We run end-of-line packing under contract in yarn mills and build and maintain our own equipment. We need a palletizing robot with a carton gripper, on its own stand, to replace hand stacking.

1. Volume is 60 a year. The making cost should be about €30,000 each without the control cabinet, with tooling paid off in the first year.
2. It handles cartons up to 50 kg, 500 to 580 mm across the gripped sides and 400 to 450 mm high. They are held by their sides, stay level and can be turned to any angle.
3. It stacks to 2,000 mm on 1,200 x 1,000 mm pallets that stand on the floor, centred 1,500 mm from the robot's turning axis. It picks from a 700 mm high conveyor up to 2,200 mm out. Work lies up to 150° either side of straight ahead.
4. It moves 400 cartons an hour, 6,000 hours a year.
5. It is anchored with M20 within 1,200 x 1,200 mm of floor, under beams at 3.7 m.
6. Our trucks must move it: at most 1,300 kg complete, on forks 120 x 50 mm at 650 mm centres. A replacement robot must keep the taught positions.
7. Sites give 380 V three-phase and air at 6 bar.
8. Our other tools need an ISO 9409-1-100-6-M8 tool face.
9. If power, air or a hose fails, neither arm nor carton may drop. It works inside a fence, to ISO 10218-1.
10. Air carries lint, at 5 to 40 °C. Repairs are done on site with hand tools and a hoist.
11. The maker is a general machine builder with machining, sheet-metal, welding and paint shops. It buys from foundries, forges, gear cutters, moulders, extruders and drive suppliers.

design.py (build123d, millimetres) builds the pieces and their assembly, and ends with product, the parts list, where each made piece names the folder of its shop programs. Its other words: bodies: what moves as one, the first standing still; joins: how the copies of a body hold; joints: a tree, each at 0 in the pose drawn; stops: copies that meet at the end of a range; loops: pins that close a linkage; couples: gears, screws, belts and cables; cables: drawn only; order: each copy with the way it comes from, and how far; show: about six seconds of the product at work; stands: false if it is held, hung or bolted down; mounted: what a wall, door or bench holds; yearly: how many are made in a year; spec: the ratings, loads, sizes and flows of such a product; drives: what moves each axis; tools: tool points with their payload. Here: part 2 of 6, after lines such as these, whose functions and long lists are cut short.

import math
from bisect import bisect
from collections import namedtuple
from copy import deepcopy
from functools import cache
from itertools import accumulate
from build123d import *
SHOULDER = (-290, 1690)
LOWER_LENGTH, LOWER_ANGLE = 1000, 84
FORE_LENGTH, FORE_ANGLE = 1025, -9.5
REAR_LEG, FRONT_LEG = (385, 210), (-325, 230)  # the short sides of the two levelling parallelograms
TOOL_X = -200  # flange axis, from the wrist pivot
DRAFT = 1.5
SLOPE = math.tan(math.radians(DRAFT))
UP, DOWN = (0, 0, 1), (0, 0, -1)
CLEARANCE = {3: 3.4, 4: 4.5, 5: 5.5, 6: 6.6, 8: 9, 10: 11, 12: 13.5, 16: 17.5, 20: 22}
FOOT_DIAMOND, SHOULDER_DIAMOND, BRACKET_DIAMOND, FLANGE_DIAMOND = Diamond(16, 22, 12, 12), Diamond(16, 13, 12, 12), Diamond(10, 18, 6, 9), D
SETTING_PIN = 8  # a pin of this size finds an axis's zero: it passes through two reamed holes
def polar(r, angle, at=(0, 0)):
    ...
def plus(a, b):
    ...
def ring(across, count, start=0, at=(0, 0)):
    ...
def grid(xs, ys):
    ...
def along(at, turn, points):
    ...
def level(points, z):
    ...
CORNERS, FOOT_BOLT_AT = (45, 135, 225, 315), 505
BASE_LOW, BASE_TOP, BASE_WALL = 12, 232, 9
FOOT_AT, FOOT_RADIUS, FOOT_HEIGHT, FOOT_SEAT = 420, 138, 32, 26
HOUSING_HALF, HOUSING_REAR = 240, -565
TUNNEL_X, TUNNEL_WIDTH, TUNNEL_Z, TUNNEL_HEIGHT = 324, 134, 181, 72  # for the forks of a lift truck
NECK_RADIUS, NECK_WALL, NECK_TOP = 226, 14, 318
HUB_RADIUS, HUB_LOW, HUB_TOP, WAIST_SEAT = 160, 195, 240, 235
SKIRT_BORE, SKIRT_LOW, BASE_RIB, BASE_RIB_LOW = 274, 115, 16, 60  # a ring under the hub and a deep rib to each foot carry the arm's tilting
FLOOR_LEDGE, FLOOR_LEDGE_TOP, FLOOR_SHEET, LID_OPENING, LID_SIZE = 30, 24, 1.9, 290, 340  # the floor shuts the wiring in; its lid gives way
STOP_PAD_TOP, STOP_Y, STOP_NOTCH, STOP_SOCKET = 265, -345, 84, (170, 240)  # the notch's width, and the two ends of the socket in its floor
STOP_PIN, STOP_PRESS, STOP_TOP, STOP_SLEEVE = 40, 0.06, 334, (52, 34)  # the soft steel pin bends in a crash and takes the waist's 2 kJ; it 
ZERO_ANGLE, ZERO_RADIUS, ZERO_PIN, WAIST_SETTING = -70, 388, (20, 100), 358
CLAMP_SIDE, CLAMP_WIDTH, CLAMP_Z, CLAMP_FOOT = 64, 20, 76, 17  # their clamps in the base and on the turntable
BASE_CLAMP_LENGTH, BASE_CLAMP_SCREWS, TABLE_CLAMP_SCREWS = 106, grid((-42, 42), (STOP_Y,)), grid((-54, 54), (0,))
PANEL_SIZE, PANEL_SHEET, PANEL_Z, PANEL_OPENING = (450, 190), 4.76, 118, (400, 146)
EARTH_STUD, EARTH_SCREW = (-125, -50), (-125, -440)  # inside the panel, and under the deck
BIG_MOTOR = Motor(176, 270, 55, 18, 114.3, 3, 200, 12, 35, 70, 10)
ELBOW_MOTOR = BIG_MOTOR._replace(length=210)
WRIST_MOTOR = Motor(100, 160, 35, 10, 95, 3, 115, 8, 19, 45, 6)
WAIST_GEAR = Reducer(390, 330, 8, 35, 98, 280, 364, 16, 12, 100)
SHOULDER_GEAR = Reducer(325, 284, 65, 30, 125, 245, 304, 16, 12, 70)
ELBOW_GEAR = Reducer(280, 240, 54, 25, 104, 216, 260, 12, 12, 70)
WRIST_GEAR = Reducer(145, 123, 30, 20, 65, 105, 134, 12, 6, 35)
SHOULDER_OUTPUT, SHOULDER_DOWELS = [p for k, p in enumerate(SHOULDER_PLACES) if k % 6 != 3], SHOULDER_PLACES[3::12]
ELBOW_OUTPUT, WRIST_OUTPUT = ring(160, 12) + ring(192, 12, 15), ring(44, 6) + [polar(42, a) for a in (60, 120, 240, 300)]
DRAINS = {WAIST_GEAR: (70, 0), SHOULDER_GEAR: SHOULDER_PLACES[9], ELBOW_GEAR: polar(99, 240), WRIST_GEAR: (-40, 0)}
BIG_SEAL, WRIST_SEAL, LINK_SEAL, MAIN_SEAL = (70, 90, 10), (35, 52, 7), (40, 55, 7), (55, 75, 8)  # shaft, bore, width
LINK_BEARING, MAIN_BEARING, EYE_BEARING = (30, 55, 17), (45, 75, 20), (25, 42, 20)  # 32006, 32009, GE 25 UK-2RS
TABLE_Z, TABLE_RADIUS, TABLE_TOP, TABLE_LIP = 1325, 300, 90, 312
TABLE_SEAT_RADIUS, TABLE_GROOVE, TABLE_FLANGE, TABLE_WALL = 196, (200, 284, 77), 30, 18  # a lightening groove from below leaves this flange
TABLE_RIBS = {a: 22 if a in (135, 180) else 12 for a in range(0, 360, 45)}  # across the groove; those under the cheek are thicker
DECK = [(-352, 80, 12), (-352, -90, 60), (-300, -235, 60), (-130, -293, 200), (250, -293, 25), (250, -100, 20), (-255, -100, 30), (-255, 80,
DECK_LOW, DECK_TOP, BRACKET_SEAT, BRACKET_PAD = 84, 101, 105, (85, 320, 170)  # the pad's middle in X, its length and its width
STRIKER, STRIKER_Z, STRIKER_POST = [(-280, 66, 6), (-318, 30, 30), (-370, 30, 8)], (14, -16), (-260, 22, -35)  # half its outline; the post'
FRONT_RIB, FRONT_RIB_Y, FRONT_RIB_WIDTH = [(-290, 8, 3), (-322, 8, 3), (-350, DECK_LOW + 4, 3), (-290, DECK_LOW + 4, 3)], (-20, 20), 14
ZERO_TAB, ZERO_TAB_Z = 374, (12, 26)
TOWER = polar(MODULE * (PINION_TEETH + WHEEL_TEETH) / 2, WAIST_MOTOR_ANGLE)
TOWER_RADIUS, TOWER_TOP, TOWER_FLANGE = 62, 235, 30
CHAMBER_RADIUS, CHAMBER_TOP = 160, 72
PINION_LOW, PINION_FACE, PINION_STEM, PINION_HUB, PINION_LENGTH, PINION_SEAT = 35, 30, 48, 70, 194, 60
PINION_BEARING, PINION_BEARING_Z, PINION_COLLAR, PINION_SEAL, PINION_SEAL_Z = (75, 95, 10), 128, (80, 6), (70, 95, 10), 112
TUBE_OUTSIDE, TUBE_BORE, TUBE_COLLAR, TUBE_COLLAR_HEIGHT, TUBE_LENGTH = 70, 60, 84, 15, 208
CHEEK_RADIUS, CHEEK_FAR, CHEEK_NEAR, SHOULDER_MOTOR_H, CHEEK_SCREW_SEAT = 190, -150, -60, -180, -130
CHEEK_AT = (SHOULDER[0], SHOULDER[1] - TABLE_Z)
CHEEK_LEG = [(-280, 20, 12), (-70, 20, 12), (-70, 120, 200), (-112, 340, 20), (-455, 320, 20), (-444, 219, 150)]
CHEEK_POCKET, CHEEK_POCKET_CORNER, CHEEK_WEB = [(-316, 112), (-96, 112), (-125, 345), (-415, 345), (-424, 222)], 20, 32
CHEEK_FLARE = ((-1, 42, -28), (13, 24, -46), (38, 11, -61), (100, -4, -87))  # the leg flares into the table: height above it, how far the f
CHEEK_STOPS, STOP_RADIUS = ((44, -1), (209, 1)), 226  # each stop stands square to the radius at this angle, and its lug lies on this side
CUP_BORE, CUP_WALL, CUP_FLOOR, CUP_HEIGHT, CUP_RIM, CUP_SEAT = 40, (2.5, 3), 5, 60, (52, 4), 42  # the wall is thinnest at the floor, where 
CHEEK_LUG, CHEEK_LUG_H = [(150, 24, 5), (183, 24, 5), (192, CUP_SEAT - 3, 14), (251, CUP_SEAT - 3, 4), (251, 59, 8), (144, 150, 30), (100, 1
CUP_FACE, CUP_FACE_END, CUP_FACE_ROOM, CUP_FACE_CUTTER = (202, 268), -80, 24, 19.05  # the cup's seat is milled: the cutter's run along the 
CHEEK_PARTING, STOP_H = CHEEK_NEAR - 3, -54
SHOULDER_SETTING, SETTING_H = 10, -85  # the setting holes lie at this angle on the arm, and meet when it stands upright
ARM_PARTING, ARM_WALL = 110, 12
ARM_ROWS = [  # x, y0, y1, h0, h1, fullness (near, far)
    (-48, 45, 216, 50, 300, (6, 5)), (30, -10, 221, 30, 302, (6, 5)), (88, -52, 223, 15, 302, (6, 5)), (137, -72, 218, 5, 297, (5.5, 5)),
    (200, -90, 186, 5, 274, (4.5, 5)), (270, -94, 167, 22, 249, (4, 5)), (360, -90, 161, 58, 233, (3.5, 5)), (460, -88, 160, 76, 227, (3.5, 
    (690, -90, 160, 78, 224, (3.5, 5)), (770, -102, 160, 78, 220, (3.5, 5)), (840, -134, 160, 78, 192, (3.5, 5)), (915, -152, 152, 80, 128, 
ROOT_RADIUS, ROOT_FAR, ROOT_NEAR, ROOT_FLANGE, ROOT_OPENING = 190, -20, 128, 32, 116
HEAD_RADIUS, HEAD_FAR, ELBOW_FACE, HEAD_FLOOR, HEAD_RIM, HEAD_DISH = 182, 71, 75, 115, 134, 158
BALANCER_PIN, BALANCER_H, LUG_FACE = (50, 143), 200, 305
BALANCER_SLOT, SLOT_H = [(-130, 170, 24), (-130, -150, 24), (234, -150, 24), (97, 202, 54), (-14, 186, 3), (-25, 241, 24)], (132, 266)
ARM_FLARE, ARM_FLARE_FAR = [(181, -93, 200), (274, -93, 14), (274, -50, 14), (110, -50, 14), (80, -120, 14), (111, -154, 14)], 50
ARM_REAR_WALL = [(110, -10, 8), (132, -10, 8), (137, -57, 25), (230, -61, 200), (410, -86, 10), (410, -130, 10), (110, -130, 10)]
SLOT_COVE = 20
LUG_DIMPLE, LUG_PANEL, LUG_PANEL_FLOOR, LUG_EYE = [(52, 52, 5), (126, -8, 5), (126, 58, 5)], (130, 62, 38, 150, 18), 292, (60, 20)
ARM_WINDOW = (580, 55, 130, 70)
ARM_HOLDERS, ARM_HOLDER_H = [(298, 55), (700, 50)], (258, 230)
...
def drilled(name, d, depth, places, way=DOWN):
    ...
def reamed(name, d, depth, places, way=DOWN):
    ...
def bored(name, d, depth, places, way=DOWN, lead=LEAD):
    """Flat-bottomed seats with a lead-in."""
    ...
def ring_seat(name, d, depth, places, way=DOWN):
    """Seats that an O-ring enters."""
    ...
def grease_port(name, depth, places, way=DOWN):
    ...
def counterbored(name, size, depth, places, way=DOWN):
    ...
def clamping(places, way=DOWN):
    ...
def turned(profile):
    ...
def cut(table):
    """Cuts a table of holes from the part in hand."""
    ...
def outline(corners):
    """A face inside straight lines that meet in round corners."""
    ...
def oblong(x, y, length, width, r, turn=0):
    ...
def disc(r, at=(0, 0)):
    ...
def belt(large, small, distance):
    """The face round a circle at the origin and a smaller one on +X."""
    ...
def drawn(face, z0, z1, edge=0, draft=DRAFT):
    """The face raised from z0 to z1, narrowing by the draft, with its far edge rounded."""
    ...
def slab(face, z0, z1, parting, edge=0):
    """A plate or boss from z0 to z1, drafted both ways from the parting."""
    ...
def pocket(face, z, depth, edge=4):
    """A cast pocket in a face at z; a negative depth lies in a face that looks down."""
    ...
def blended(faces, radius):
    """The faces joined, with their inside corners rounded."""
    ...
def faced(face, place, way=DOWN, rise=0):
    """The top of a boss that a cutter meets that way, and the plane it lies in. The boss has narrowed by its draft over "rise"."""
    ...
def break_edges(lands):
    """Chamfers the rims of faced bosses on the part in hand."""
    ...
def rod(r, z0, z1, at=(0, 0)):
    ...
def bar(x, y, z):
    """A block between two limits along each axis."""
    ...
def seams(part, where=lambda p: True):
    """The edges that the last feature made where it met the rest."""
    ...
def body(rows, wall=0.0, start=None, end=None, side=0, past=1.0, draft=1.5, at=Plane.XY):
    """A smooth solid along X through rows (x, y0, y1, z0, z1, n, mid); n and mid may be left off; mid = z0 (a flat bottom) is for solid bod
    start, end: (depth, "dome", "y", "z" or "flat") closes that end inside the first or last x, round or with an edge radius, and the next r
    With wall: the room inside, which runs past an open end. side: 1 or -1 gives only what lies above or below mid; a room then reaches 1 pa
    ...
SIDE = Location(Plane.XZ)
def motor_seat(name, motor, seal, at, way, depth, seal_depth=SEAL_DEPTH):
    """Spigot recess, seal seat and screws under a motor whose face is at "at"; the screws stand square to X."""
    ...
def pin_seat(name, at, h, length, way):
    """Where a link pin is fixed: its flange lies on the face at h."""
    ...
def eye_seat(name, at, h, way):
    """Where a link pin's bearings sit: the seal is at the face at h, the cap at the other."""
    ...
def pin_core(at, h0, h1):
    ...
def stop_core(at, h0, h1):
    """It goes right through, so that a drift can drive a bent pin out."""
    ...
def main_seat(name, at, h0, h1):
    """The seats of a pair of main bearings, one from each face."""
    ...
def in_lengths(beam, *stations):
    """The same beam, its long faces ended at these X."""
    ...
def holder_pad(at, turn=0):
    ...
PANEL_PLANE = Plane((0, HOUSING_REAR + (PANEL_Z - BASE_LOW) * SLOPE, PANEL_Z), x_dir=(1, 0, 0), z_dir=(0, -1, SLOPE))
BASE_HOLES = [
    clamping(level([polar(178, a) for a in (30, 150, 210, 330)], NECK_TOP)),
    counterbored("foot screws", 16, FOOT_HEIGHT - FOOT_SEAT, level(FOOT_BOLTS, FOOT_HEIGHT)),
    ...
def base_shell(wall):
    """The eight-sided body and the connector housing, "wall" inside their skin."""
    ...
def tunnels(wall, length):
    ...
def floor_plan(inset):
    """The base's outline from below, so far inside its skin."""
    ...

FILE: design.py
def base_ribs(stock):
    """What hangs under the deck: the hub with its skirt, the ribs to the feet, and the stop pin's socket with its cross rib."""
    with BuildPart() as ribs:
        add(drawn(blended([disc(HUB_RADIUS - 8), *(outline(oblong(*polar(290, a), 380, BASE_RIB, 5, a)) for a in CORNERS)], 40), BASE_TOP, BASE_RIB_LOW, draft=1))
        add(turned([(0, 0), (500, 0), (500, BASE_RIB_LOW - 10), (HUB_RADIUS + 25, SKIRT_LOW), (0, SKIRT_LOW)]), mode=Mode.SUBTRACT)
        add(drawn(disc(SKIRT_BORE / 2), SKIRT_LOW - 1, HUB_LOW + 2, 6), mode=Mode.SUBTRACT)
        add(drawn(disc(SKIRT_BORE / 2 - 11), HUB_LOW + 3, HUB_LOW - stock))
        add(drawn(blended([disc(STOP_PIN + 4, (0, STOP_Y)), outline(oblong(0, STOP_Y, 2 * HOUSING_HALF + 30, BASE_RIB - 2, 5))], 20), BASE_TOP, STOP_SOCKET[0], draft=1))
        add([drawn(disc(14, at), BASE_TOP, CLAMP_Z + CLAMP_SIDE / 2) for at in BASE_CLAMP_SCREWS])
        add(drawn(disc(13, EARTH_SCREW), BASE_TOP, HUB_LOW - stock))
    return ribs.part


def base_blank(stock=0):
    with BuildPart() as base:
        add(base_shell(0))
        add([slab(disc(FOOT_RADIUS, polar(FOOT_AT, a)), -stock, FOOT_HEIGHT, BASE_LOW) for a in CORNERS])
        fillet(seams(base, lambda p: abs(p.Z - FOOT_HEIGHT) < 0.1), 5)
        add(drawn(floor_plan(BASE_WALL), BASE_LOW, -stock - 1, draft=-DRAFT), mode=Mode.SUBTRACT)
        inner = NECK_RADIUS - NECK_WALL
        add(turned([(inner - 8, BASE_TOP - 5), (NECK_RADIUS + 18, BASE_TOP - 5), (NECK_RADIUS + 16, BASE_TOP + 3), (NECK_RADIUS + 6, BASE_TOP + 13), (NECK_RADIUS + 2, BASE_TOP + 30),
                    (NECK_RADIUS, NECK_TOP - 3), (NECK_RADIUS - 3, NECK_TOP), (inner + 2, NECK_TOP), (inner - 2, BASE_TOP + 6)]))
        add(drawn(disc(HUB_RADIUS), BASE_TOP - 5, HUB_TOP + stock))
        add(drawn(outline([(-120, -215, 8), (-120, -410, 20), (175, -410, 20), (175, -160, 8), (60, -218, 200)]), BASE_TOP - 5, STOP_PAD_TOP, 5))
        add(pocket(outline(oblong(0, STOP_Y, STOP_NOTCH, 190, 12)), STOP_PAD_TOP, STOP_PAD_TOP - STOP_SOCKET[1]), mode=Mode.SUBTRACT)
    return base.part


def base_room(stock=0):
    with BuildPart() as room:
        add(base_shell(BASE_WALL))
        split(bisect_by=Plane.XY.offset(FLOOR_LEDGE_TOP))
        add(drawn(floor_plan(FLOOR_LEDGE), FLOOR_LEDGE_TOP + 1, -40))
        add([tunnels(BASE_WALL, 900), *(bar((s * (TUNNEL_X + 50), s * 500)[::s], (-450, 450), (TUNNEL_Z - 40, BASE_TOP)) for s in (-1, 1))], mode=Mode.SUBTRACT)
        add(base_ribs(stock), mode=Mode.SUBTRACT)
        add([rod(TUBE_BORE / 2, SKIRT_LOW, HUB_TOP + 40), rod(STOP_PIN / 2 - 4, STOP_SOCKET[0] - 5, STOP_PAD_TOP + 10, (0, STOP_Y))])
        add(PANEL_PLANE * drawn(outline(oblong(0, 0, *PANEL_OPENING, 12)), -40, 40, draft=0))
    return room.part


@cache
def make_base():
    with BuildPart() as base:
        add(base_blank())
        add([base_room(), tunnels(0, 900)], mode=Mode.SUBTRACT)
        cut(BASE_HOLES)
    return base.part


# ---------------------------------------------------------------- turntable
def cheek_point(p, h):
    return (CHEEK_AT[0] + p[0], -h, CHEEK_AT[1] + p[1])


INWARD, OUTWARD = (0, 1, 0), (0, -1, 0)  # away from the near side, and toward it
CHEEK_SCREWS = ring(SHOULDER_GEAR.circle, SHOULDER_GEAR.screws, 11.25)
CHEEK_CUPS = [(cheek_point(polar(side * CUP_SEAT, a + 90, polar(STOP_RADIUS, a)), STOP_H), (polar(side, a + 90)[0], 0, polar(side, a + 90)[1])) for a, side in CHEEK_STOPS]
CHEEK_SETTING = polar(1, 90 + SHOULDER_SETTING)
TABLE_GREASE = [(*polar(100, a), TABLE_TOP) for a in (-10, 185)]
CHEEK_GREASE = [cheek_point((0, s * 108), SHOULDER_MOTOR_H) for s in (1, -1)]
TABLE_HOLES = [
    clamping(level([polar(240, a) for a in (22, 112, 202, 340)], TABLE_TOP + 1)),
    ring_seat("waist reducer pilot", WAIST_GEAR.body, WAIST_GEAR.seat + 1, [(0, 0, 0)], UP),
    tapped("waist reducer screws", 12, 18, level(ring(WAIST_GEAR.circle, WAIST_GEAR.screws), 0), UP),
    bored("tube seal seat", BIG_SEAL[1], BIG_SEAL[2], [(0, 0, CHAMBER_TOP)], UP),
    *motor_seat("waist motor", BIG_MOTOR, PINION_SEAL, (*TOWER, TOWER_TOP), DOWN, 22, TOWER_TOP - PINION_SEAL_Z),
    tapped("clamp screws", 6, 11, level(TABLE_CLAMP_SCREWS, TABLE_TOP)),
    reamed("waist setting hole", SETTING_PIN, ZERO_TAB_Z[1] - ZERO_TAB_Z[0] + 1, [(WAIST_SETTING, 0, ZERO_TAB_Z[1])]),
    reamed("shoulder setting hole", SETTING_PIN, 16, [cheek_point(polar(CHEEK_RADIUS, 90 + SHOULDER_SETTING), SETTING_H)], (-CHEEK_SETTING[0], 0, -CHEEK_SETTING[1])),
    tapped("bracket screws", 16, 28, [(x, -h, BRACKET_SEAT) for x, h in BRACKET_SCREWS]),
    *(reamed("bracket " + name, d, depth, [(x, -h, BRACKET_SEAT)]) for (name, d, depth), (x, h) in zip(DOWEL_SEATS, BRACKET_DOWELS)),
    ring_seat("shoulder reducer seat", SHOULDER_GEAR.body, SHOULDER_GEAR.seat + 2, [cheek_point((0, 0), CHEEK_NEAR)], INWARD),
    counterbored("shoulder reducer screws", 12, CHEEK_SCREW_SEAT - CHEEK_FAR, [cheek_point(p, CHEEK_FAR) for p in CHEEK_SCREWS], OUTWARD),
    drilled("shoulder reducer screws", CLEARANCE[12], CHEEK_NEAR - CHEEK_SCREW_SEAT + 1, [cheek_point(p, CHEEK_SCREW_SEAT) for p in CHEEK_SCREWS], OUTWARD),
    *motor_seat("shoulder motor", BIG_MOTOR, BIG_SEAL, cheek_point((0, 0), SHOULDER_MOTOR_H), OUTWARD, 22),
    *(tapped("crush cup", 8, 14, [place], way) for place, way in CHEEK_CUPS),
    *grease_port("waist grease ports", 22, TABLE_GREASE), *grease_port("shoulder grease ports", 48, CHEEK_GREASE, OUTWARD)]
CHEEK_LAND, TOWER_HALF = SHOULDER_GEAR.outside / 2 + 4, BIG_MOTOR.side / 2 + 2
TOWER_PLAN = [(s * x, s * y, r) for s in (1, -1) for x, y, r in ((TOWER_HALF, -TOWER_HALF, 18), (TOWER_HALF * (1 + SLOPE), 0, 200), (TOWER_HALF, TOWER_HALF, 18))]  # drafted along Y, as its cores draw
TABLE_FACES = [faced(disc(TABLE_SEAT_RADIUS), (0, 0, 0), UP), faced(outline(oblong(0, 0, *BRACKET_PAD[1:], 15)), (BRACKET_PAD[0], -BALANCER_H, BRACKET_SEAT), rise=BRACKET_SEAT - DECK_LOW),
               faced(outline(TOWER_PLAN), (*TOWER, TOWER_TOP)), faced(disc(CHEEK_LAND), cheek_point((0, 0), CHEEK_NEAR), INWARD), faced(disc(MOTOR_PAD), cheek_point((0, 0), SHOULDER_MOTOR_H), OUTWARD)]


def cheek_pocket():
    with BuildSketch() as recess:
        Polygon(*CHEEK_POCKET, align=None)
        with Locations(CHEEK_AT):
            Circle(CHEEK_RADIUS - 16, mode=Mode.SUBTRACT)
        corners = recess.vertices().sort_by(Axis.X)
        fillet(corners[:2], 8)
        fillet([recess.vertices().sort_by_distance(corner)[0] for corner in corners[2:]], CHEEK_POCKET_CORNER)
    return recess.face()


def cheek_foot():
    near, far = -CHEEK_PARTING, -CHEEK_FAR
    with BuildPart() as foot:
        loft([outline([(-262, near - out / 3, 2), (rear, near - out / 3, max(out / 3, 1)), (rear - 3, far + out, out + 9), (-205, far + out, 60), (-250, far - 8, 6)]).translate((0, 0, TABLE_TOP + z))
              for z, out, rear in CHEEK_FLARE])
    return foot.part


def cheek_lugs():
    return [outline([(*along(CHEEK_AT, a, [(u, side * v)])[0], r) for u, v, r in CHEEK_LUG[::side]]) for a, side in CHEEK_STOPS]


def cup_faces():
    """Both ends of each cup's seat, with the metal on the right as seen from the near side."""
    return [along(CHEEK_AT, a, [(u, side * CUP_SEAT) for u in CUP_FACE[::-side]]) for a, side in CHEEK_STOPS]


def cheek(stock):
    with BuildPart() as part:
        add(drawn(blended([disc(CHEEK_RADIUS, CHEEK_AT), outline(CHEEK_LEG)], 30), CHEEK_PARTING, CHEEK_FAR, 8))
        add(SIDE.inverse() * cheek_foot())
        add(drawn(cheek_pocket(), CHEEK_NEAR + 6, CHEEK_FAR + CHEEK_WEB, 5), mode=Mode.SUBTRACT)
        add([slab(lug, *CHEEK_LUG_H, CHEEK_PARTING, 2) for lug in cheek_lugs()])
        if not stock:
            with BuildSketch(Plane.XY.offset(CUP_FACE_END)):
                for a, side in CHEEK_STOPS:
                    with Locations(*along(CHEEK_AT, a, [(sum(CUP_FACE) / 2, side * (CUP_SEAT - CUP_FACE_ROOM / 2))])):
                        RectangleRounded(CUP_FACE[1] - CUP_FACE[0] + CUP_FACE_CUTTER, CUP_FACE_ROOM, CUP_FACE_CUTTER / 2, rotation=a)
            extrude(amount=-CUP_FACE_END, mode=Mode.SUBTRACT)
        add(drawn(disc(SHOULDER_GEAR.outside / 2 + 10, CHEEK_AT), CHEEK_PARTING, 0, draft=-DRAFT), mode=Mode.SUBTRACT)
        add(rod(CHEEK_LAND, CHEEK_NEAR - 10, CHEEK_NEAR + stock, CHEEK_AT))
        add(turned([(0, CHEEK_FAR + 5), (140, CHEEK_FAR + 5), (138, CHEEK_FAR), (MOTOR_PAD + 2, SHOULDER_MOTOR_H + 8), (MOTOR_PAD, SHOULDER_MOTOR_H + 4),
                    (MOTOR_PAD, SHOULDER_MOTOR_H - stock), (0, SHOULDER_MOTOR_H - stock)]).translate((*CHEEK_AT, 0)))
    return SIDE * part.part


def turntable_blank(stock=0):
    with BuildPart() as table:
        with BuildSketch(Plane.XZ) as rim:
            Polygon((0, -stock), (TABLE_SEAT_RADIUS, -stock), (TABLE_SEAT_RADIUS, 3), (TABLE_LIP, 3), (TABLE_LIP - 1, 26), (TABLE_RADIUS - 6, 42),
                    (TABLE_RADIUS, 62), (TABLE_RADIUS, TABLE_TOP), (0, TABLE_TOP), align=None)
            fillet([v for v in rim.vertices() if v.X > TABLE_RADIUS - 10], 8)
        revolve(axis=Axis.Z)
        add(drawn(outline(DECK), DECK_LOW, DECK_TOP, 6))
        add([SIDE * drawn(outline(FRONT_RIB), y - FRONT_RIB_WIDTH / 2, y + FRONT_RIB_WIDTH / 2, draft=0) for y in FRONT_RIB_Y])
        add(drawn(outline(oblong(BRACKET_PAD[0], -BALANCER_H, *BRACKET_PAD[1:], 15)), DECK_LOW, BRACKET_SEAT + stock))
        add(cheek(stock))
        add(rod(TOWER_RADIUS, TABLE_TOP - 5, TOWER_TOP - 10, TOWER))
        fillet(seams(table, lambda p: abs(p.Z - TABLE_TOP) < 0.1), 8)
        flange = TOWER_TOP - TOWER_FLANGE
        loft([disc(TOWER_RADIUS - 2, TOWER).translate((0, 0, flange - 40)), disc(BIG_MOTOR.side / 2 - 2, TOWER).translate((0, 0, flange + 1))])
        add(drawn(outline(TOWER_PLAN), flange - 4, TOWER_TOP + stock, draft=0).translate((*TOWER, 0)))
        add(drawn(outline([(290, -45, 4), (ZERO_TAB, -14, 6), (ZERO_TAB, 14, 6), (290, 45, 4)]), *ZERO_TAB_Z, 3))
        add(drawn(outline(STRIKER + [(x, -y, r) for x, y, r in STRIKER[::-1]]), *STRIKER_Z, 3))
        add(drawn(disc(STRIKER_POST[1], (STRIKER_POST[0], 0)), 10, STRIKER_POST[2], 6))
    return table.part


def turntable_room(stock=0):
    with BuildPart() as room:
        add(drawn(disc(CHAMBER_RADIUS), -30, CHAMBER_TOP, 6, 0))
        add(rod(TUBE_OUTSIDE / 2 + 4, 0, TABLE_TOP + 30))
        add(rod(BIG_SEAL[1] / 2 - 5, PINION_LOW - 5, TOWER_TOP + 30, TOWER))
    with BuildPart() as groove:
        inner, outer, top = TABLE_GROOVE
        wall = CHAMBER_RADIUS + TABLE_WALL
        add(turned([(inner, -20), (outer, -20), (outer - 2, top - 8), (outer - 10, top), (wall + 8, top), (wall, top - 8), (wall, TABLE_FLANGE + 12), (inner, TABLE_FLANGE)]))
        add([bar((150, 320), (-rib / 2, rib / 2), (5, 100)).rotate(Axis.Z, a) for a, rib in TABLE_RIBS.items()], mode=Mode.SUBTRACT)
        add([rod(20, 55, 100, (x, -h)) for x, h in BRACKET_SCREWS], mode=Mode.SUBTRACT)
        add(bar((-TABLE_LIP, STRIKER_POST[0] + STRIKER_POST[1] + 4), (-STRIKER_POST[1] - 4, STRIKER_POST[1] + 4), (-30, 100)), mode=Mode.SUBTRACT)
    floor = CHEEK_NEAR - SHOULDER_GEAR.seat
    seat = turned([(0, -20), (SHOULDER_GEAR.body / 2 - 4, -20), (SHOULDER_GEAR.body / 2 - 4, floor + 2), (122, floor + 2), (118, floor - 12),
                   (BIG_SEAL[1] / 2 - 5, floor - 18), (BIG_SEAL[1] / 2 - 5, SHOULDER_MOTOR_H - 30), (0, SHOULDER_MOTOR_H - 30)])
    return [room.part, groove.part, SIDE * seat.translate((*CHEEK_AT, 0))]


@cache
def make_turntable():
    with BuildPart() as table:
        add(turntable_blank())
        add(turntable_room(), mode=Mode.SUBTRACT)
        break_edges(TABLE_FACES)
        cut(TABLE_HOLES)
    return table.part


# ---------------------------------------------------------------- lower arm
HEAD_AT = (LOWER_LENGTH, 0)
EYE_PIN_TIP = LUG_FACE - EYE_PIN_LENGTH
ARM_SPARE, ARM_FAR_SPARE, ARM_FAR_SPARE_H = [(806, 3), (760, -30)], (430, 70), 68
ARM_FAR_PAD = oblong(*ARM_FAR_SPARE, 24, 62, 11)

ARM_HOLES = [
    clamping(level([polar(158, a) for a in (150, 270)] + ring(284, 2, 90, HEAD_AT), ROOT_NEAR + 1)),
    bored("shoulder pilot", SHOULDER_GEAR.output, -ROOT_FAR, [(0, 0, ROOT_FAR)], UP),
    tapped("shoulder screws", 16, ROOT_FLANGE + 4, level(SHOULDER_OUTPUT, 0), UP),
    reamed("shoulder dowel", SHOULDER_DIAMOND.shank, SHOULDER_DIAMOND.depth + 1, [(*SHOULDER_DOWELS[0], 0)], UP),
    *grease_port("drains", 41, [(*DRAINS[SHOULDER_GEAR], ROOT_NEAR), (*plus(HEAD_AT, DRAINS[ELBOW_GEAR]), HEAD_FLOOR)]),
    drilled("shoulder drain", 10, ROOT_NEAR - 36, [(*DRAINS[SHOULDER_GEAR], 0)], UP),
    reamed("shoulder setting hole", SETTING_PIN, 60, [(*polar(253, SHOULDER_SETTING), SETTING_H)], (*polar(-1, SHOULDER_SETTING), 0)),
    reamed("elbow setting hole", SETTING_PIN, HEAD_RIM - HEAD_FAR, [(LOWER_LENGTH, -ELBOW_SETTING, HEAD_RIM)]),
    drilled("lug's eye", LUG_EYE[1], 34, [(LUG_EYE[0], 224, BALANCER_H)], (0, -1, 0)),
    bored("elbow pilot", ELBOW_GEAR.output, ELBOW_FACE - HEAD_FAR, [(*HEAD_AT, HEAD_FAR)], UP),
    bored("stub pilot", STUB_PILOT, 7, [(*HEAD_AT, HEAD_FLOOR)]),
    tapped("stub screws", 10, 22, level([plus(HEAD_AT, p) for p in STUB_SCREWS], HEAD_FLOOR)),
    counterbored("elbow screws", 10, 11, level([plus(HEAD_AT, p) for p in ELBOW_OUTPUT], HEAD_FLOOR)),
    drilled("elbow screws", CLEARANCE[10], HEAD_FLOOR - ELBOW_FACE - 10, level([plus(HEAD_AT, p) for p in ELBOW_OUTPUT], HEAD_FLOOR - 11)),
    bored("balancer pin bore", EYE_PIN_SHANK, LUG_FACE - SLOT_H[1] + 1, [(*BALANCER_PIN, LUG_FACE)]),
    reamed("balancer pin tip", EYE_BEARING[0], SLOT_H[0] - EYE_PIN_TIP + 3, [(*BALANCER_PIN, SLOT_H[0])]),
    tapped("balancer pin screws", 6, 14, level([plus(BALANCER_PIN, p) for p in EYE_PIN_SCREWS], LUG_FACE)),
    *(tapped("conduit holder", 6, 12, level(along(at, 0, HOLDER_SCREWS), h)) for at, h in zip(ARM_HOLDERS, ARM_HOLDER_H)),
    tapped("lifting pad", 10, 45, level(ARM_SPARE, ARM_HOLDER_H[1] - 6)),
    tapped("accessory pad", 6, 22, level(along(ARM_FAR_SPARE, 90, [(-18, 0), (18, 0)]), ARM_FAR_SPARE_H), UP)]
ROOT_LAND, HEAD_LAND, DISH_LAND, LUG_LAND = SHOULDER_GEAR.output / 2 + 18, ELBOW_GEAR.output / 2 + 14, ELBOW_GEAR.output / 2 + 4, EYE_PIN_FLANGE / 2 + 6
ARM_FACES = [faced(disc(ROOT_LAND), (0, 0, ROOT_FAR), UP, 8), faced(disc(HEAD_LAND), (*HEAD_AT, HEAD_FAR), UP, 8),
             faced(disc(LUG_LAND), (*BALANCER_PIN, LUG_FACE), rise=LUG_FACE - SLOT_H[1] + 20), faced(disc(DISH_LAND), (*HEAD_AT, HEAD_FLOOR), rise=4)]


@cache
def arm_beam(wall=0):
    rows = [(*row, ARM_PARTING) for row in ARM_ROWS]
    return in_lengths(body(rows[1:], wall) if wall else body(rows, start=(62, "z"), draft=2.5), 165, 235, 385, 625)


def arm_blank(stock=0):
    with BuildPart() as arm:
        add(arm_beam())
        add(slab(disc(ROOT_RADIUS), ROOT_FAR + 3, ROOT_NEAR, ARM_PARTING + 0.5, 10))
        add(drawn(disc(ROOT_LAND), ROOT_FAR + 8, ROOT_FAR - stock))
        add(slab(disc(HEAD_RADIUS, HEAD_AT), HEAD_FAR + 3, HEAD_RIM, ARM_PARTING + 0.5, 8))
        fillet(seams(arm), 8)
        add(drawn(disc(HEAD_LAND, HEAD_AT), HEAD_FAR + 8, HEAD_FAR - stock))
        add(drawn(disc(HEAD_DISH + 16, HEAD_AT), HEAD_FLOOR + 110, HEAD_FLOOR - 2, 8, 9), mode=Mode.SUBTRACT)
        if stock:  # the pilots are cast
            add([drawn(disc(SHOULDER_GEAR.output / 2 - stock), ROOT_FAR - stock, -stock), drawn(disc(ELBOW_GEAR.output / 2 - stock, HEAD_AT), HEAD_FAR - stock, ELBOW_FACE - stock)], mode=Mode.SUBTRACT)
        add(drawn(disc(DISH_LAND, HEAD_AT), HEAD_FLOOR - 4, HEAD_FLOOR + stock))
        add(drawn(disc(LUG_LAND, BALANCER_PIN), SLOT_H[1] - 20, LUG_FACE + stock))
        add(pocket(outline(LUG_DIMPLE), LUG_FACE, 20, 1.5), mode=Mode.SUBTRACT)
        add(pocket(outline(oblong(*LUG_PANEL)), LUG_FACE, LUG_FACE - LUG_PANEL_FLOOR, 3), mode=Mode.SUBTRACT)
        add(drawn(outline(ARM_STOP_FOOT), 70, ROOT_FAR + 2, 8))
        add(drawn(outline(ARM_STOP), ROOT_FAR + 4, ARM_STOP_END, 3))
        fillet(seams(arm), ARM_STOP_BLEND)
        add(drawn(disc(CHEEK_RADIUS + 7), ARM_STOP_END - 1, CHEEK_NEAR + 5, 6), mode=Mode.SUBTRACT)
        add(drawn(outline(ARM_ELBOW_STOP), 85, ELBOW_STOP_H[0], 2))
        add([pocket(outline(oblong(*ARM_STOP_POCKET)), ARM_STOP_END, -12, 3), pocket(outline(ARM_ELBOW_POCKET), ELBOW_STOP_H[0], -12, 1.5)], mode=Mode.SUBTRACT)
        add([drawn(holder_pad(at), h - 38, h, 3) for at, h in zip(ARM_HOLDERS, ARM_HOLDER_H)])
        fillet(seams(arm), 3)
        add(drawn(outline(oblong(783, -13, 94, 36, 16, 36)), 165, ARM_HOLDER_H[1] - 6, 3))
        add(drawn(outline(ARM_FAR_PAD), ARM_FAR_SPARE_H + 12, ARM_FAR_SPARE_H, 2))
        add(slab(outline(ARM_FLARE), ARM_FLARE_FAR, ROOT_NEAR, ARM_PARTING + 0.5, 10))
    return arm.part


def arm_room(stock=0):
    with BuildPart() as room:
        add(arm_beam(ARM_WALL))
        add([bar((-100, 136), (-200, 300), (ROOT_NEAR - 12, LUG_FACE)), rod(SHOULDER_GEAR.output / 2 + 16, ROOT_FAR, ROOT_FLANGE), rod(HEAD_RADIUS - 6, 0, 300, HEAD_AT)], mode=Mode.SUBTRACT)
        add(slab(outline(ARM_REAR_WALL), 0, LUG_FACE, ARM_PARTING), mode=Mode.SUBTRACT)
        add(drawn(outline(oblong(*ARM_BULKHEAD)), 0, ARM_PARTING - 30, 3), mode=Mode.SUBTRACT)
        add(drawn(outline(oblong(*ARM_STOP_CORE)), ARM_PARTING - 25, ARM_STOP_CORE_END, 8))
        rim, hub, lid = ROOT_RADIUS - 16, SHOULDER_GEAR.output / 2 + 18, ROOT_NEAR - 14
        add(turned([(0, ROOT_FLANGE), (hub - 6, ROOT_FLANGE), (hub, ROOT_FLANGE - 6), (hub, 6), (hub + 6, 0), (rim - 6, 0), (rim, 6), (rim, lid - 6), (rim - 6, lid), (0, lid)]))
        add([drawn(outline(ARM_CORNER_CORE), lid - 2, ARM_CORNER_CORE_END, 6), drawn(outline(ARM_FAR_PAD), ARM_PARTING, ARM_FAR_SPARE_H + ARM_PAD_THICKNESS, 4)])
        add([rod(23, EYE_PIN_TIP - 16, SLOT_H[0], BALANCER_PIN), rod(14, ROOT_FLANGE - 1, lid + 1, DRAINS[SHOULDER_GEAR])], mode=Mode.SUBTRACT)
        add([drawn(outline(BALANCER_SLOT), SLOT_H[1], SLOT_H[0], SLOT_COVE, draft=0), bar((100, 150), (40, 122), SLOT_H), rod(ROOT_OPENING / 2, -40, ROOT_FLANGE + 5)])
        if stock:
            add(drawn(disc(ARM_TIP_CORE / 2, BALANCER_PIN), SLOT_H[0] + 1, EYE_PIN_TIP - 2, 3))
        add(drawn(outline(oblong(*ARM_WINDOW, ARM_WINDOW[3] / 2 - 1)), 120, 40, draft=0))
    return room.part


@cache
def make_lower_arm():
    with BuildPart() as arm:
        add(arm_blank())
        add(arm_room(), mode=Mode.SUBTRACT)
        break_edges(ARM_FACES)
        cut(ARM_HOLES)
    return arm.part


# ---------------------------------------------------------------- forearm
NOSE_AT = (-FORE_LENGTH, 0)
ELBOW_SEAT = ELBOW_FACE - ELBOW_GEAR.length + ELBOW_GEAR.seat
FORE_GREASE = level([(0, 104), (0, -104)], ELBOW_MOTOR_H)
NOSE_STOP = along(NOSE_AT, NOSE_STOP_ANGLE, [(20, NOSE_STOP_SEAT), (NOSE_STOP_RADIUS + 24, NOSE_STOP_SEAT), (NOSE_STOP_RADIUS + 20, 46), (20, 88)])
FORE_HOLES = [
    clamping(level([(-945, 0), *grid((-200,), (-95, 135))], DRUM_NEAR)),
    bored("flange recess", DRUM_RECESS, DRUM_NEAR - ELBOW_SEAT, [(0, 0, DRUM_NEAR)]),
    ring_seat("reducer seat", ELBOW_GEAR.body, ELBOW_GEAR.seat + 2, [(0, 0, ELBOW_SEAT)]),
    tapped("reducer screws", 12, 28, level(ring(ELBOW_GEAR.circle, ELBOW_GEAR.screws), ELBOW_SEAT)),
    *motor_seat("elbow motor", ELBOW_MOTOR, BIG_SEAL, (0, 0, ELBOW_MOTOR_H), UP, 21),
    *main_seat("wrist", NOSE_AT, -NOSE_HALF, NOSE_HALF),
    *(tapped("conduit holder", 6, 20, level(along(at, 0, HOLDER_SCREWS), h), UP) for at, h in zip(FORE_HOLDERS, FORE_HOLDER_H)),
    tapped("holder plate", 6, 22, level(along(FORE_PLATE_AT, FORE_PLATE_TURN, PLATE_SCREWS), FORE_PLATE_H), UP),
    tapped("accessory pad", 8, 20, level(along(FORE_SPARE_PAD, 15, [(-17, 0), (17, 0)]), FORE_SPARE_H)),
    tapped("buffer", 8, 11, level(along(NOSE_AT, NOSE_STOP_ANGLE, [(NOSE_STOP_RADIUS, NOSE_STOP_SEAT)]), 0), (*polar(1, NOSE_STOP_ANGLE + 90), 0)),
    reamed("setting hole", SETTING_PIN, 16, [(ELBOW_SETTING, 0, DRUM_NEAR - 2)]),
    bored("tail pin", STOP_PIN, DRUM_NEAR - 1 - TAIL_PIN_FOOT, [(*TAIL_PIN, DRUM_NEAR - 1)]),
    *grease_port("grease ports", 48, FORE_GREASE, UP)]
DRUM_LAND = DRUM_RECESS / 2 + 12
FORE_FACES = [faced(disc(DRUM_LAND), (0, 0, DRUM_NEAR), rise=8), faced(disc(MOTOR_PAD + 0.1), (0, 0, ELBOW_MOTOR_H), UP),
              *(faced(disc(NOSE_RADIUS), (*NOSE_AT, h), way, h) for h, way in ((NOSE_HALF, DOWN), (-NOSE_HALF, UP)))]


@cache
def fore_beam(wall=0):
    rows = [(*row, 5, 0) for row in FORE_ROWS]
    return in_lengths(body(rows[1:], wall, start=(18, "flat")) if wall else body(rows, draft=3), -720, -410)


def fore_blank(stock=0):
    with BuildPart() as fore:
        add(fore_beam())
        add(slab(belt(DRUM_RADIUS, TAIL_RADIUS, DRUM_TAIL), DRUM_FAR, DRUM_NEAR - 2, 0.5, 12))
        add(slab(belt(PIN_BOSS + 14, PIN_BOSS, 60).translate((TAIL_PIN_RADIUS - 60, 0, 0)).rotate(Axis.Z, TAIL_PIN_ANGLE), TAIL_PIN_FOOT - 14, DRUM_NEAR - 1, 0.5, 3))
        add(pocket(outline(oblong(*TAIL_POCKET)), DRUM_NEAR - 2, 8, 2), mode=Mode.SUBTRACT)
        add(slab(outline(FORE_LAND).translate((*FORE_LAND_AT, 0)), *FORE_LAND_H, 0.5, 3))
        add(drawn(disc(DRUM_LAND), DRUM_NEAR - 8, DRUM_NEAR + stock))
        add(turned([(0, DRUM_FAR + 5), (152, DRUM_FAR + 5), (150, DRUM_FAR), (MOTOR_PAD + 4, ELBOW_MOTOR_H + 10), (MOTOR_PAD + 0.3, ELBOW_MOTOR_H + 4),
                    (MOTOR_PAD + 0.1, ELBOW_MOTOR_H), (MOTOR_PAD + 0.1 - 0.03 * stock, ELBOW_MOTOR_H - stock), (0, ELBOW_MOTOR_H - stock)]))
        add(slab(disc(NOSE_RADIUS, NOSE_AT), -NOSE_HALF - stock, NOSE_HALF + stock, 0.5))
        add(slab(outline([(*p, 5) for p in NOSE_STOP]), -NOSE_STOP_HALF, NOSE_STOP_HALF, 0.5, 3))
        add(drawn(outline(FORE_STOP), FORE_STOP_ROOT, ELBOW_STOP_H[1], 2))
        add(pocket(outline(FORE_STOP_POCKET), ELBOW_STOP_H[1], 10, 1), mode=Mode.SUBTRACT)
        add([drawn(holder_pad(at), h + 22, h, 3) for at, h in zip(FORE_HOLDERS, FORE_HOLDER_H)])
        add(drawn(outline(oblong(*FORE_PLATE_AT, 58, 34, 10, FORE_PLATE_TURN)), -50, FORE_PLATE_H, 2))
        add(drawn(outline(oblong(*FORE_SPARE_PAD, 68, 32, 15, 15)), 35, FORE_SPARE_H, 2))
        fillet(seams(fore), 2)
    return fore.part


def fore_room(stock=0):
    with BuildPart() as room:
        add(fore_beam(FORE_WALL))
        add(rod(DRUM_RADIUS - 16, ELBOW_SEAT - 10, 100), mode=Mode.SUBTRACT)
        add(drawn(belt(DRUM_RADIUS - 20, TAIL_RADIUS - 16, DRUM_TAIL), ELBOW_SEAT - 12, DRUM_FAR + 14, 4, 0))
        add(rod(ELBOW_GEAR.circle / 2 + 12, -100, 100), mode=Mode.SUBTRACT)
        add(rod(12, DRUM_FAR - 25, 0, (DRUM_TAIL + 27, 0)))
        add(drawn(outline(FORE_WINDOW), -90, 90, draft=0))
        add([Plane.XZ * drawn(outline(oblong(x, 0, *FORE_VENT, 14)), 10, 85, draft=0) for x in FORE_VENTS])
    floor = ELBOW_SEAT - ELBOW_GEAR.seat
    seat = turned([(0, DRUM_NEAR + 35), (DRUM_RECESS / 2 - 4, DRUM_NEAR + 35), (DRUM_RECESS / 2 - 4, ELBOW_SEAT + 3), (ELBOW_GEAR.body / 2 - 4, ELBOW_SEAT + 3),
                   (ELBOW_GEAR.body / 2 - 4, floor + 1), (112, floor + 1), (110, floor - 42), (BIG_SEAL[1] / 2 - 5, floor - 48),
                   (BIG_SEAL[1] / 2 - 5, ELBOW_MOTOR_H - 30), (0, ELBOW_MOTOR_H - 30)])
    return [room.part, seat, rod(MAIN_BEARING[1] / 2 - 4, -NOSE_HALF - 30, NOSE_HALF + 30, NOSE_AT), stop_core(TAIL_PIN, TAIL_PIN_FOOT - 14, DRUM_NEAR)]


@cache
def make_forearm():
    with BuildPart() as fore:
        add(fore_blank())
        add(fore_room(), mode=Mode.SUBTRACT)
        break_edges(FORE_FACES)
        cut(FORE_HOLES)
    return fore.part


# ---------------------------------------------------------------- elbow triangle
TRIANGLE_PARTING = sum(TRIANGLE_H) / 2
REAR_BOSS_H = (LINK_H + PIVOT_EYE + PIVOT_GAP, LINK_H + PIVOT_EYE + PIVOT_GAP + PIVOT_FIXED)
FRONT_BOSS_H = (ROD_H + PIVOT_EYE + PIVOT_GAP, ROD_H + PIVOT_EYE + PIVOT_GAP + PIVOT_LONG + 10)
TRIANGLE_HOLES = [
    clamping(level([(-246, 204), (0, TRIANGLE_ARC[0]), (290, 178)], TRIANGLE_H[1])),
    *main_seat("hub", (0, 0), *TRIANGLE_HUB_H),
    tapped("hub cap screws", 6, 14, level(HUB_CAP_SCREWS, TRIANGLE_HUB_H[1])),
    *pin_seat("rear", REAR_LEG, REAR_BOSS_H[1], PIVOT_FIXED, DOWN),
    bored("front pin recess", PIN_FLANGE + 1, 10, [(*FRONT_LEG, FRONT_BOSS_H[1])]),
    *pin_seat("front", FRONT_LEG, FRONT_BOSS_H[1] - 10, PIVOT_LONG, DOWN),
    bored("ear pin", STOP_PIN, EAR_PIN_H[1] - EAR_BOSS_H, [(*EAR_PIN, EAR_BOSS_H)], UP),
    tapped("conduit holder", 6, 12, level(along(TRIANGLE_HOLDER, PLATE_HOLDER_TURN, HOLDER_SCREWS), TRIANGLE_HOLDER_H))]
TRIANGLE_BOSSES = (((0, 0), TRIANGLE_HUB, TRIANGLE_HUB_H), (REAR_LEG, LINK_BOSS, REAR_BOSS_H), (FRONT_LEG, PIVOT_BOSS + 4, FRONT_BOSS_H))
TRIANGLE_FACES = [faced(disc(r), (*at, h), way, h - TRIANGLE_PARTING) for at, r, ends in TRIANGLE_BOSSES for h, way in zip(ends, (UP, DOWN))]


def arc_slot(r, start, end, width, at=(0, 0)):
    with BuildSketch() as slot:
        SlotArc(Edge.make_three_point_arc(*(polar(r, a, at) for a in (start, (start + end) / 2, end))), width)
    face = slot.face()
    return face if face.normal_at().Z > 0 else -face


def triangle_blank(stock=0):
    with BuildPart() as triangle:
        add(slab(blended([outline(TRIANGLE_OUTLINE), disc(LINK_BOSS - 2, REAR_LEG), disc(PIVOT_BOSS + 2, FRONT_LEG)], EYE_BLEND), *TRIANGLE_H, TRIANGLE_PARTING, 6))
        add(slab(outline(TRIANGLE_EAR), TRIANGLE_H[0] + 1, TRIANGLE_H[1] - 1, TRIANGLE_PARTING, 5))
        add(pocket(outline(TRIANGLE_POCKET), TRIANGLE_H[1], 5, 2), mode=Mode.SUBTRACT)
        add(pocket(arc_slot(*TRIANGLE_ARC), TRIANGLE_H[1], 16, 5), mode=Mode.SUBTRACT)
        add(drawn(outline(oblong(*TRIANGLE_HOLDER, 98, 46, 20, PLATE_HOLDER_TURN)), TRIANGLE_PARTING + 5, TRIANGLE_HOLDER_H, 2))
        add([drawn(outline(TRIANGLE_BACK), TRIANGLE_PARTING, TRIANGLE_BACK_H, 4), drawn(outline(TRIANGLE_REAR_BACK), TRIANGLE_PARTING, TRIANGLE_REAR_BACK_H, 3)])
        add([drawn(outline(cell), TRIANGLE_BACK_H - 1, TRIANGLE_H[0], 6, 2) for cell in TRIANGLE_CELLS], mode=Mode.SUBTRACT)
        add(drawn(disc(LINK_BOSS + 12, REAR_LEG), LINK_H, REAR_BOSS_H[0] + 0.5, 9, 0), mode=Mode.SUBTRACT)
        add(drawn(disc(PIN_BOSS + 2, EAR_PIN), TRIANGLE_PARTING, EAR_BOSS_H, 3))
        lug = outline(TRIANGLE_LUG).translate((TAIL_PIN_RADIUS, STOP_SLEEVE[0] / 2 - (TRIANGLE_PARTING - TAIL_PIN_TOP) * SLOPE, 0))
        add(drawn(lug.rotate(Axis.Z, TAIL_PIN_ANGLE + PITCH_STOPS[1]), TRIANGLE_PARTING, TRIANGLE_LUG_END, 3))
        add(drawn(disc(HEAD_RADIUS + 5), TRIANGLE_LUG_END - 1, HEAD_RIM + 6, 10), mode=Mode.SUBTRACT)
        for at, r, (h0, h1) in TRIANGLE_BOSSES:
            add(slab(disc(r, at), h0 - stock, h1 + stock, TRIANGLE_PARTING))
    return triangle.part


def triangle_room(stock=0):
    return [rod(MAIN_BEARING[1] / 2 - 4, TRIANGLE_HUB_H[0] - 30, TRIANGLE_HUB_H[1] + 30), pin_core(REAR_LEG, *REAR_BOSS_H), pin_core(FRONT_LEG, *FRONT_BOSS_H),
            stop_core(EAR_PIN, EAR_BOSS_H, TRIANGLE_HOLDER_H)]


@cache
def make_triangle():
    with BuildPart() as triangle:
        add(triangle_blank())
        add(triangle_room(), mode=Mode.SUBTRACT)
        break_edges(TRIANGLE_FACES)
        cut(TRIANGLE_HOLES)
    return triangle.part


# ---------------------------------------------------------------- rear link (X from its foot to its head)
LINK_PARTING = sum(LINK_BODY_H) / 2
BOW_RADIUS = (LOWER_LENGTH ** 2 / 4 + LINK_BOW ** 2) / (2 * LINK_BOW)
BOW_AT = (LOWER_LENGTH / 2, BOW_RADIUS - LINK_BOW)
BOW_HALF = math.degrees(math.asin(LOWER_LENGTH / 2 / BOW_RADIUS))


def bow(part):
    return 270 + BOW_HALF * (2 * part - 1)


LINK_HOLES = [clamping(level([polar(BOW_RADIUS, bow(part), BOW_AT) for part in (LINK_POCKETS[0][0], LINK_POCKETS[1][1])], LINK_BODY_H[1])),
              *pin_seat("foot", (0, 0), LINK_H + PIVOT_FIXED, PIVOT_FIXED, DOWN), *eye_seat("head", HEAD_AT, LINK_H + PIVOT_EYE, DOWN)]
LINK_FACES = [faced(disc(LINK_BOSS), (*at, h), way, h - LINK_PARTING) for at, width in (((0, 0), PIVOT_FIXED), (HEAD_AT, PIVOT_EYE)) for h, way in ((LINK_H, UP), (LINK_H + width, DOWN))]


def link_blank(stock=0):
    with BuildPart() as link:
        add(slab(arc_slot(BOW_RADIUS, bow(0), bow(1), LINK_WIDTH, BOW_AT), *LINK_BODY_H, LINK_PARTING, 7))
        for h, depth in zip(LINK_BODY_H, (-12, 12)):
            add([pocket(arc_slot(BOW_RADIUS, bow(a), bow(b), LINK_POCKET_WIDTH, BOW_AT), h, depth, 6) for a, b in LINK_POCKETS], mode=Mode.SUBTRACT)
            add(pocket(disc(21, polar(BOW_RADIUS, bow(LINK_DIMPLE), BOW_AT)), h, depth / 3, 2), mode=Mode.SUBTRACT)
        add([drawn(outline(oblong(*polar(BOW_RADIUS, bow(part), BOW_AT), *LINK_PAD, bow(part) + 90)), LINK_BODY_H[1] - 1, LINK_BODY_H[1] + 3, 1) for part in LINK_PADS])
        add(slab(disc(LINK_BOSS), LINK_H - stock, LINK_H + PIVOT_FIXED + stock, LINK_PARTING))
        add(slab(disc(LINK_BOSS, HEAD_AT), LINK_H - stock, LINK_H + PIVOT_EYE + stock, LINK_PARTING))
    return link.part


@cache
def make_rear_link():
    with BuildPart() as link:
        add(link_blank())
        break_edges(LINK_FACES)
        cut(LINK_HOLES)
    return link.part


# ---------------------------------------------------------------- top rod (X from the wrist's horn to the triangle)
ROD_PARTING = sum(ROD_BODY_H) / 2
ROD_ENDS = [(0, 0), (FORE_LENGTH, 0)]
ROD_HOLES = [clamping(level([(120, 0), (FORE_LENGTH - 120, 0)], ROD_BODY_H[1])),
             *eye_seat("horn end", ROD_ENDS[0], ROD_H, UP), *eye_seat("triangle end", ROD_ENDS[1], ROD_H + PIVOT_EYE, DOWN)]
ROD_FACES = [faced(disc(PIVOT_BOSS + 1), (*at, h), way, h - ROD_PARTING) for at in ROD_ENDS for h, way in ((ROD_H, UP), (ROD_H + PIVOT_EYE, DOWN))]


def rod_blank(stock=0):
    with BuildPart() as link:
        add(slab(blended([outline(oblong(FORE_LENGTH / 2, 0, FORE_LENGTH, ROD_WIDTH, 12)), *(disc(PIVOT_BOSS - 1, at) for at in ROD_ENDS)], EYE_BLEND), *ROD_BODY_H, ROD_PARTING, 6))
        for h, depth in zip(ROD_BODY_H, (-9, 9)):
            add([pocket(outline(oblong((a + b) / 2, 0, b - a, ROD_POCKET_WIDTH, 14)), h, depth, 5) for a, b in ROD_POCKETS], mode=Mode.SUBTRACT)
            add([pocket(disc(ROD_DIMPLE / 2, (x, 0)), h, depth / 3, 2) for x in ROD_DIMPLES], mode=Mode.SUBTRACT)
        add([slab(disc(PIVOT_BOSS + 1, at), ROD_H - stock, ROD_H + PIVOT_EYE + stock, ROD_PARTING) for at in ROD_ENDS])
    return link.part


@cache
def make_top_rod():
    with BuildPart() as link:
        add(rod_blank())
        break_edges(ROD_FACES)
        cut(ROD_HOLES)
    return link.part


# ---------------------------------------------------------------- wrist housing
WRIST_PARTING = sum(WRIST_PLATE_H) / 2
SKYWARD, FLOORWARD = (0, 1, 0), (0, -1, 0)
BARREL = Plane((TOOL_X, 0, 0), x_dir=(1, 0, 0), z_dir=SKYWARD)
WRIST_SEAT_Y = BARREL_LOW + WRIST_GEAR.flange
WRIST_GREASE = [(TOOL_X + s * 18, -62, -math.sqrt(BARREL_RADIUS ** 2 - 18 ** 2) - 4) for s in (-1, 1)]

WRIST_HOLES = [
    clamping(level([(-272, 150), (-100, 95)], WRIST_PLATE_H[1] + 1)), clamping([(TOOL_X + x, BARREL_TOP, h) for x, h in (polar(85, 180), polar(85, -20))], FLOORWARD),
    *pin_seat("horn", FRONT_LEG, WRIST_LUG_H[0], PIVOT_FIXED, UP),
    bored("shaft bore", MAIN_SEAL[0], PIVOT_FIXED, [(0, 0, WRIST_LUG_H[1])]),
    bored("sleeve bore", MAIN_SEAL[0], WRIST_FAR_H[1] - WRIST_FAR_H[0], [(0, 0, WRIST_FAR_H[0])], UP),
    tapped("shaft screws", 6, 14, level(SHAFT_SCREWS, WRIST_LUG_H[1])),
    tapped("cap screws", 5, 12, level(CAP_SCREWS, WRIST_FAR_H[0]), UP),
    bored("flange recess", WRIST_GEAR.outside + 1, WRIST_GEAR.flange, [(TOOL_X, BARREL_LOW, 0)], SKYWARD),
    ring_seat("reducer seat", WRIST_GEAR.body, WRIST_GEAR.seat + 2, [(TOOL_X, WRIST_SEAT_Y, 0)], SKYWARD),
    tapped("reducer screws", 6, 17, [(TOOL_X + x, WRIST_SEAT_Y, h) for x, h in ring(WRIST_GEAR.circle, WRIST_GEAR.screws)], SKYWARD),
    *motor_seat("wrist motor", WRIST_MOTOR, WRIST_SEAL, (TOOL_X, BARREL_TOP, 0), FLOORWARD, 18),
    tapped("valve screws", 4, 10, level([plus(VALVE_AT, p) for p in VALVE_SCREWS], WRIST_PLATE_H[1])),
    tapped("line clip", 5, 13, [plus(WRIST_CLIP, (*CLIP_SCREW, 0))], (1, 0, 0)), reamed("setting hole", FLANGE_SETTING, 12, [(TOOL_X, BARREL_LOW + 12, BARREL_RADIUS)]),
    *grease_port("grease ports", 50, WRIST_GREASE, UP)]
WRIST_MOTOR_PAD = oblong(0, 0, WRIST_MOTOR.side + 2, WRIST_MOTOR.side + 2, 8)
WRIST_FACES = [faced(disc(NOSE_RADIUS + 3), (0, 0, WRIST_LUG_H[1]), rise=WRIST_LUG_H[1] - WRIST_PARTING), faced(disc(NOSE_RADIUS - 1), (0, 0, WRIST_FAR_H[0]), UP, WRIST_FAR_H[1] - WRIST_FAR_H[0]),
               *(faced(disc(PIVOT_BOSS + 1), (*FRONT_LEG, h), way, h - WRIST_PARTING) for h, way in zip(WRIST_LUG_H, (UP, DOWN))),
               faced(outline(WRIST_MOTOR_PAD), (TOOL_X, BARREL_TOP, 0), FLOORWARD)]


def wrist_blank(stock=0):
    with BuildPart() as wrist:
        add(slab(outline(WRIST_OUTLINE), *WRIST_PLATE_H, WRIST_PARTING, 7))
        window = outline(WRIST_WINDOW)
        add([drawn(window, WRIST_PLATE_H[1] + 1, WRIST_PARTING, draft=5), drawn(window, 2 * WRIST_PARTING - WRIST_PLATE_H[1] - 1, WRIST_PARTING, draft=5)], mode=Mode.SUBTRACT)
        add(slab(disc(PIVOT_BOSS + 1, FRONT_LEG), WRIST_LUG_H[0] - stock, WRIST_LUG_H[1] + stock, WRIST_PARTING))
        add(slab(disc(NOSE_RADIUS + 3), WRIST_LUG_H[0], WRIST_LUG_H[1] + stock, WRIST_PARTING))
        add(BARREL * turned([(0, BARREL_LOW), (BARREL_RADIUS - 3, BARREL_LOW), (BARREL_RADIUS, BARREL_LOW + 3),
                             (BARREL_RADIUS, BARREL_TOP - 22), (BARREL_RADIUS - 6, BARREL_TOP - 12), (76, BARREL_TOP - 4), (0, BARREL_TOP - 4)]).rotate(Axis.Z, 180))
        add(BARREL * drawn(outline(WRIST_MOTOR_PAD), BARREL_TOP - 8, BARREL_TOP + stock, draft=0))
        add(drawn(outline(WRIST_FAR_ARM), WRIST_FAR_H[1] - 2, WRIST_FAR_H[0] + 8, 6))
        add(drawn(disc(NOSE_RADIUS - 1), WRIST_FAR_H[1], WRIST_FAR_H[0] - stock))
        bridge = [(-150, -96), *(polar(NOSE_STOP_RADIUS + u, BRIDGE_ANGLE) for u in (24, -21)), (-80, -44), (-150, -70)]
        add(slab(outline([(*p, 5) for p in bridge]), WRIST_FAR_H[1] - 10, WRIST_PLATE_H[0] + 8, 0))
        add(drawn(outline(oblong(TOOL_X, -62, 62, 26, 10)), -70, WRIST_GREASE[0][2], 2))
    return wrist.part


def wrist_room(stock=0):
    top = WRIST_SEAT_Y + WRIST_GEAR.seat
    r, seal = WRIST_GEAR.body / 2, WRIST_SEAL[1] / 2 - 4
    recess = WRIST_GEAR.outside / 2 - 3
    return [BARREL * turned([(0, BARREL_LOW - 25), (recess, BARREL_LOW - 25), (recess, WRIST_SEAT_Y - 3), (r - 3, WRIST_SEAT_Y - 3), (r - 3, top), (r + 13, top + 8), (r + 13, top + 36),
                             (r + 7, top + 42), (seal, top + 44), (seal, BARREL_TOP + 25), (0, BARREL_TOP + 25)]),
            pin_core(FRONT_LEG, *WRIST_LUG_H), rod(MAIN_SEAL[0] / 2 - 3, WRIST_FAR_H[0] - 30, WRIST_LUG_H[1] + 30)]


@cache
def make_wrist_housing():
    with BuildPart() as wrist:
        add(wrist_blank())
        add(wrist_room(), mode=Mode.SUBTRACT)
        break_edges(WRIST_FACES)
        cut(WRIST_HOLES)
    return wrist.part


# ---------------------------------------------------------------- balancer bracket and link stand (drawn where they stand in the arm's plane)
BRACKET_PIN_H, BRACKET_BOSS_H = 2 * BALANCER_H - LUG_FACE, 2 * BALANCER_H - SLOT_H[0]
BRACKET_HOLES = [
    drilled("foot screws", CLEARANCE[16], BRACKET_SOLE - BRACKET_Z + 1, [(x, BRACKET_Z, h) for x, h in BRACKET_SCREWS], SKYWARD),
    reamed("foot dowels", DOWEL[0], BRACKET_SOLE - BRACKET_Z + 1, [(x, BRACKET_Z, h) for x, h in BRACKET_DOWELS], SKYWARD),
    tapped("stand screws", 12, 22, [(x, BRACKET_TOP, h) for x, h in STAND_SCREWS], FLOORWARD),
    *(reamed("stand " + name, d, depth, [(x, BRACKET_TOP, h)], FLOORWARD) for (name, d, depth), (x, h) in zip(DOWEL_SEATS, STAND_DOWELS)),
    bored("balancer pin bore", EYE_PIN_SHANK, BRACKET_H[0] + BRACKET_WALL - BRACKET_PIN_H + 1, [(*BALANCER_FOOT, BRACKET_PIN_H)], UP),
    reamed("balancer pin tip", EYE_BEARING[0], BRACKET_H[1] - BRACKET_BOSS_H + 2, [(*BALANCER_FOOT, BRACKET_BOSS_H)], UP),
    tapped("cover screws", 4, 10, level(PIN_COVER_SCREWS, BRACKET_H[1])),
    tapped("balancer pin screws", 6, 14, level([plus(BALANCER_FOOT, p) for p in EYE_PIN_SCREWS], BRACKET_PIN_H), UP),
    tapped("conduit holder", 6, 12, level(along(BRACKET_HOLDER, 0, HOLDER_SCREWS), BRACKET_H[1])),
    clamping(level([(141, 1592), (184, 1592)], BRACKET_H[1] + 1)), clamping([(x, BRACKET_SOLE, h) for x, h in grid((-5, 178), (145, 245))], FLOORWARD),
    clamping([(x, BRACKET_TOP, LEDGE_H[0] + 12) for x in (146, 180, 218, 252)], FLOORWARD)]


def bracket_blank(stock=0):
    with BuildPart() as bracket:
        add(slab(outline(BRACKET_OUTLINE), *BRACKET_H, BALANCER_H, 7))
        add(bar(SOLE_X, (BRACKET_Z - stock, BRACKET_Z + 10), (BRACKET_H[0] + 12, BRACKET_H[1] - 12)))
        add(bar(LEDGE_X, (LEDGE_LOW, BRACKET_TOP + stock), (LEDGE_H[0], BRACKET_H[1] - 3)))
        add(drawn(disc(EYE_PIN_FLANGE / 2 + 1, BALANCER_FOOT), BRACKET_H[0] + BRACKET_WALL + 2, BRACKET_PIN_H - stock))
    return bracket.part


def bracket_room(stock=0):
    with BuildPart() as room:
        with BuildSketch(Plane.XY.offset(BRACKET_H[0] + BRACKET_WALL)):
            add(outline([(-120, BRACKET_SOLE, 5), (300, BRACKET_SOLE, 5), (300, 1440, 5), (420, 1440, 5), (420, 1690, 5), (-120, 1690, 5)]))
        extrude(amount=BRACKET_H[1] - BRACKET_H[0] - 2 * BRACKET_WALL)
        fillet(room.edges().filter_by(Plane.XY), 4)
        add(bar(LEDGE_X, (LEDGE_LOW, 1700), (LEDGE_H[1], BRACKET_H[1])), mode=Mode.SUBTRACT)
        add(bar(LEDGE_X, (BRACKET_TOP + 8, 1690), (LEDGE_H[1], BRACKET_H[1] - BRACKET_WALL)))
        add(drawn(disc(22, BALANCER_FOOT), BRACKET_H[1], BRACKET_BOSS_H), mode=Mode.SUBTRACT)
        add(rod(HARNESS_BORE / 2, BRACKET_H[0] - 25, BRACKET_H[1] + 25, HARNESS_HOLE))
    return room.part


@cache
def make_balancer_bracket():
    with BuildPart() as bracket:
        add(bracket_blank())
        add(bracket_room(), mode=Mode.SUBTRACT)
        cut(BRACKET_HOLES)
    return bracket.part


LINK_FOOT = plus(SHOULDER, REAR_LEG)
STAND_PARTING, STAND_SEAT, STAND_STOCK = sum(STAND_H) / 2, STAND_SOLE - 6, 6
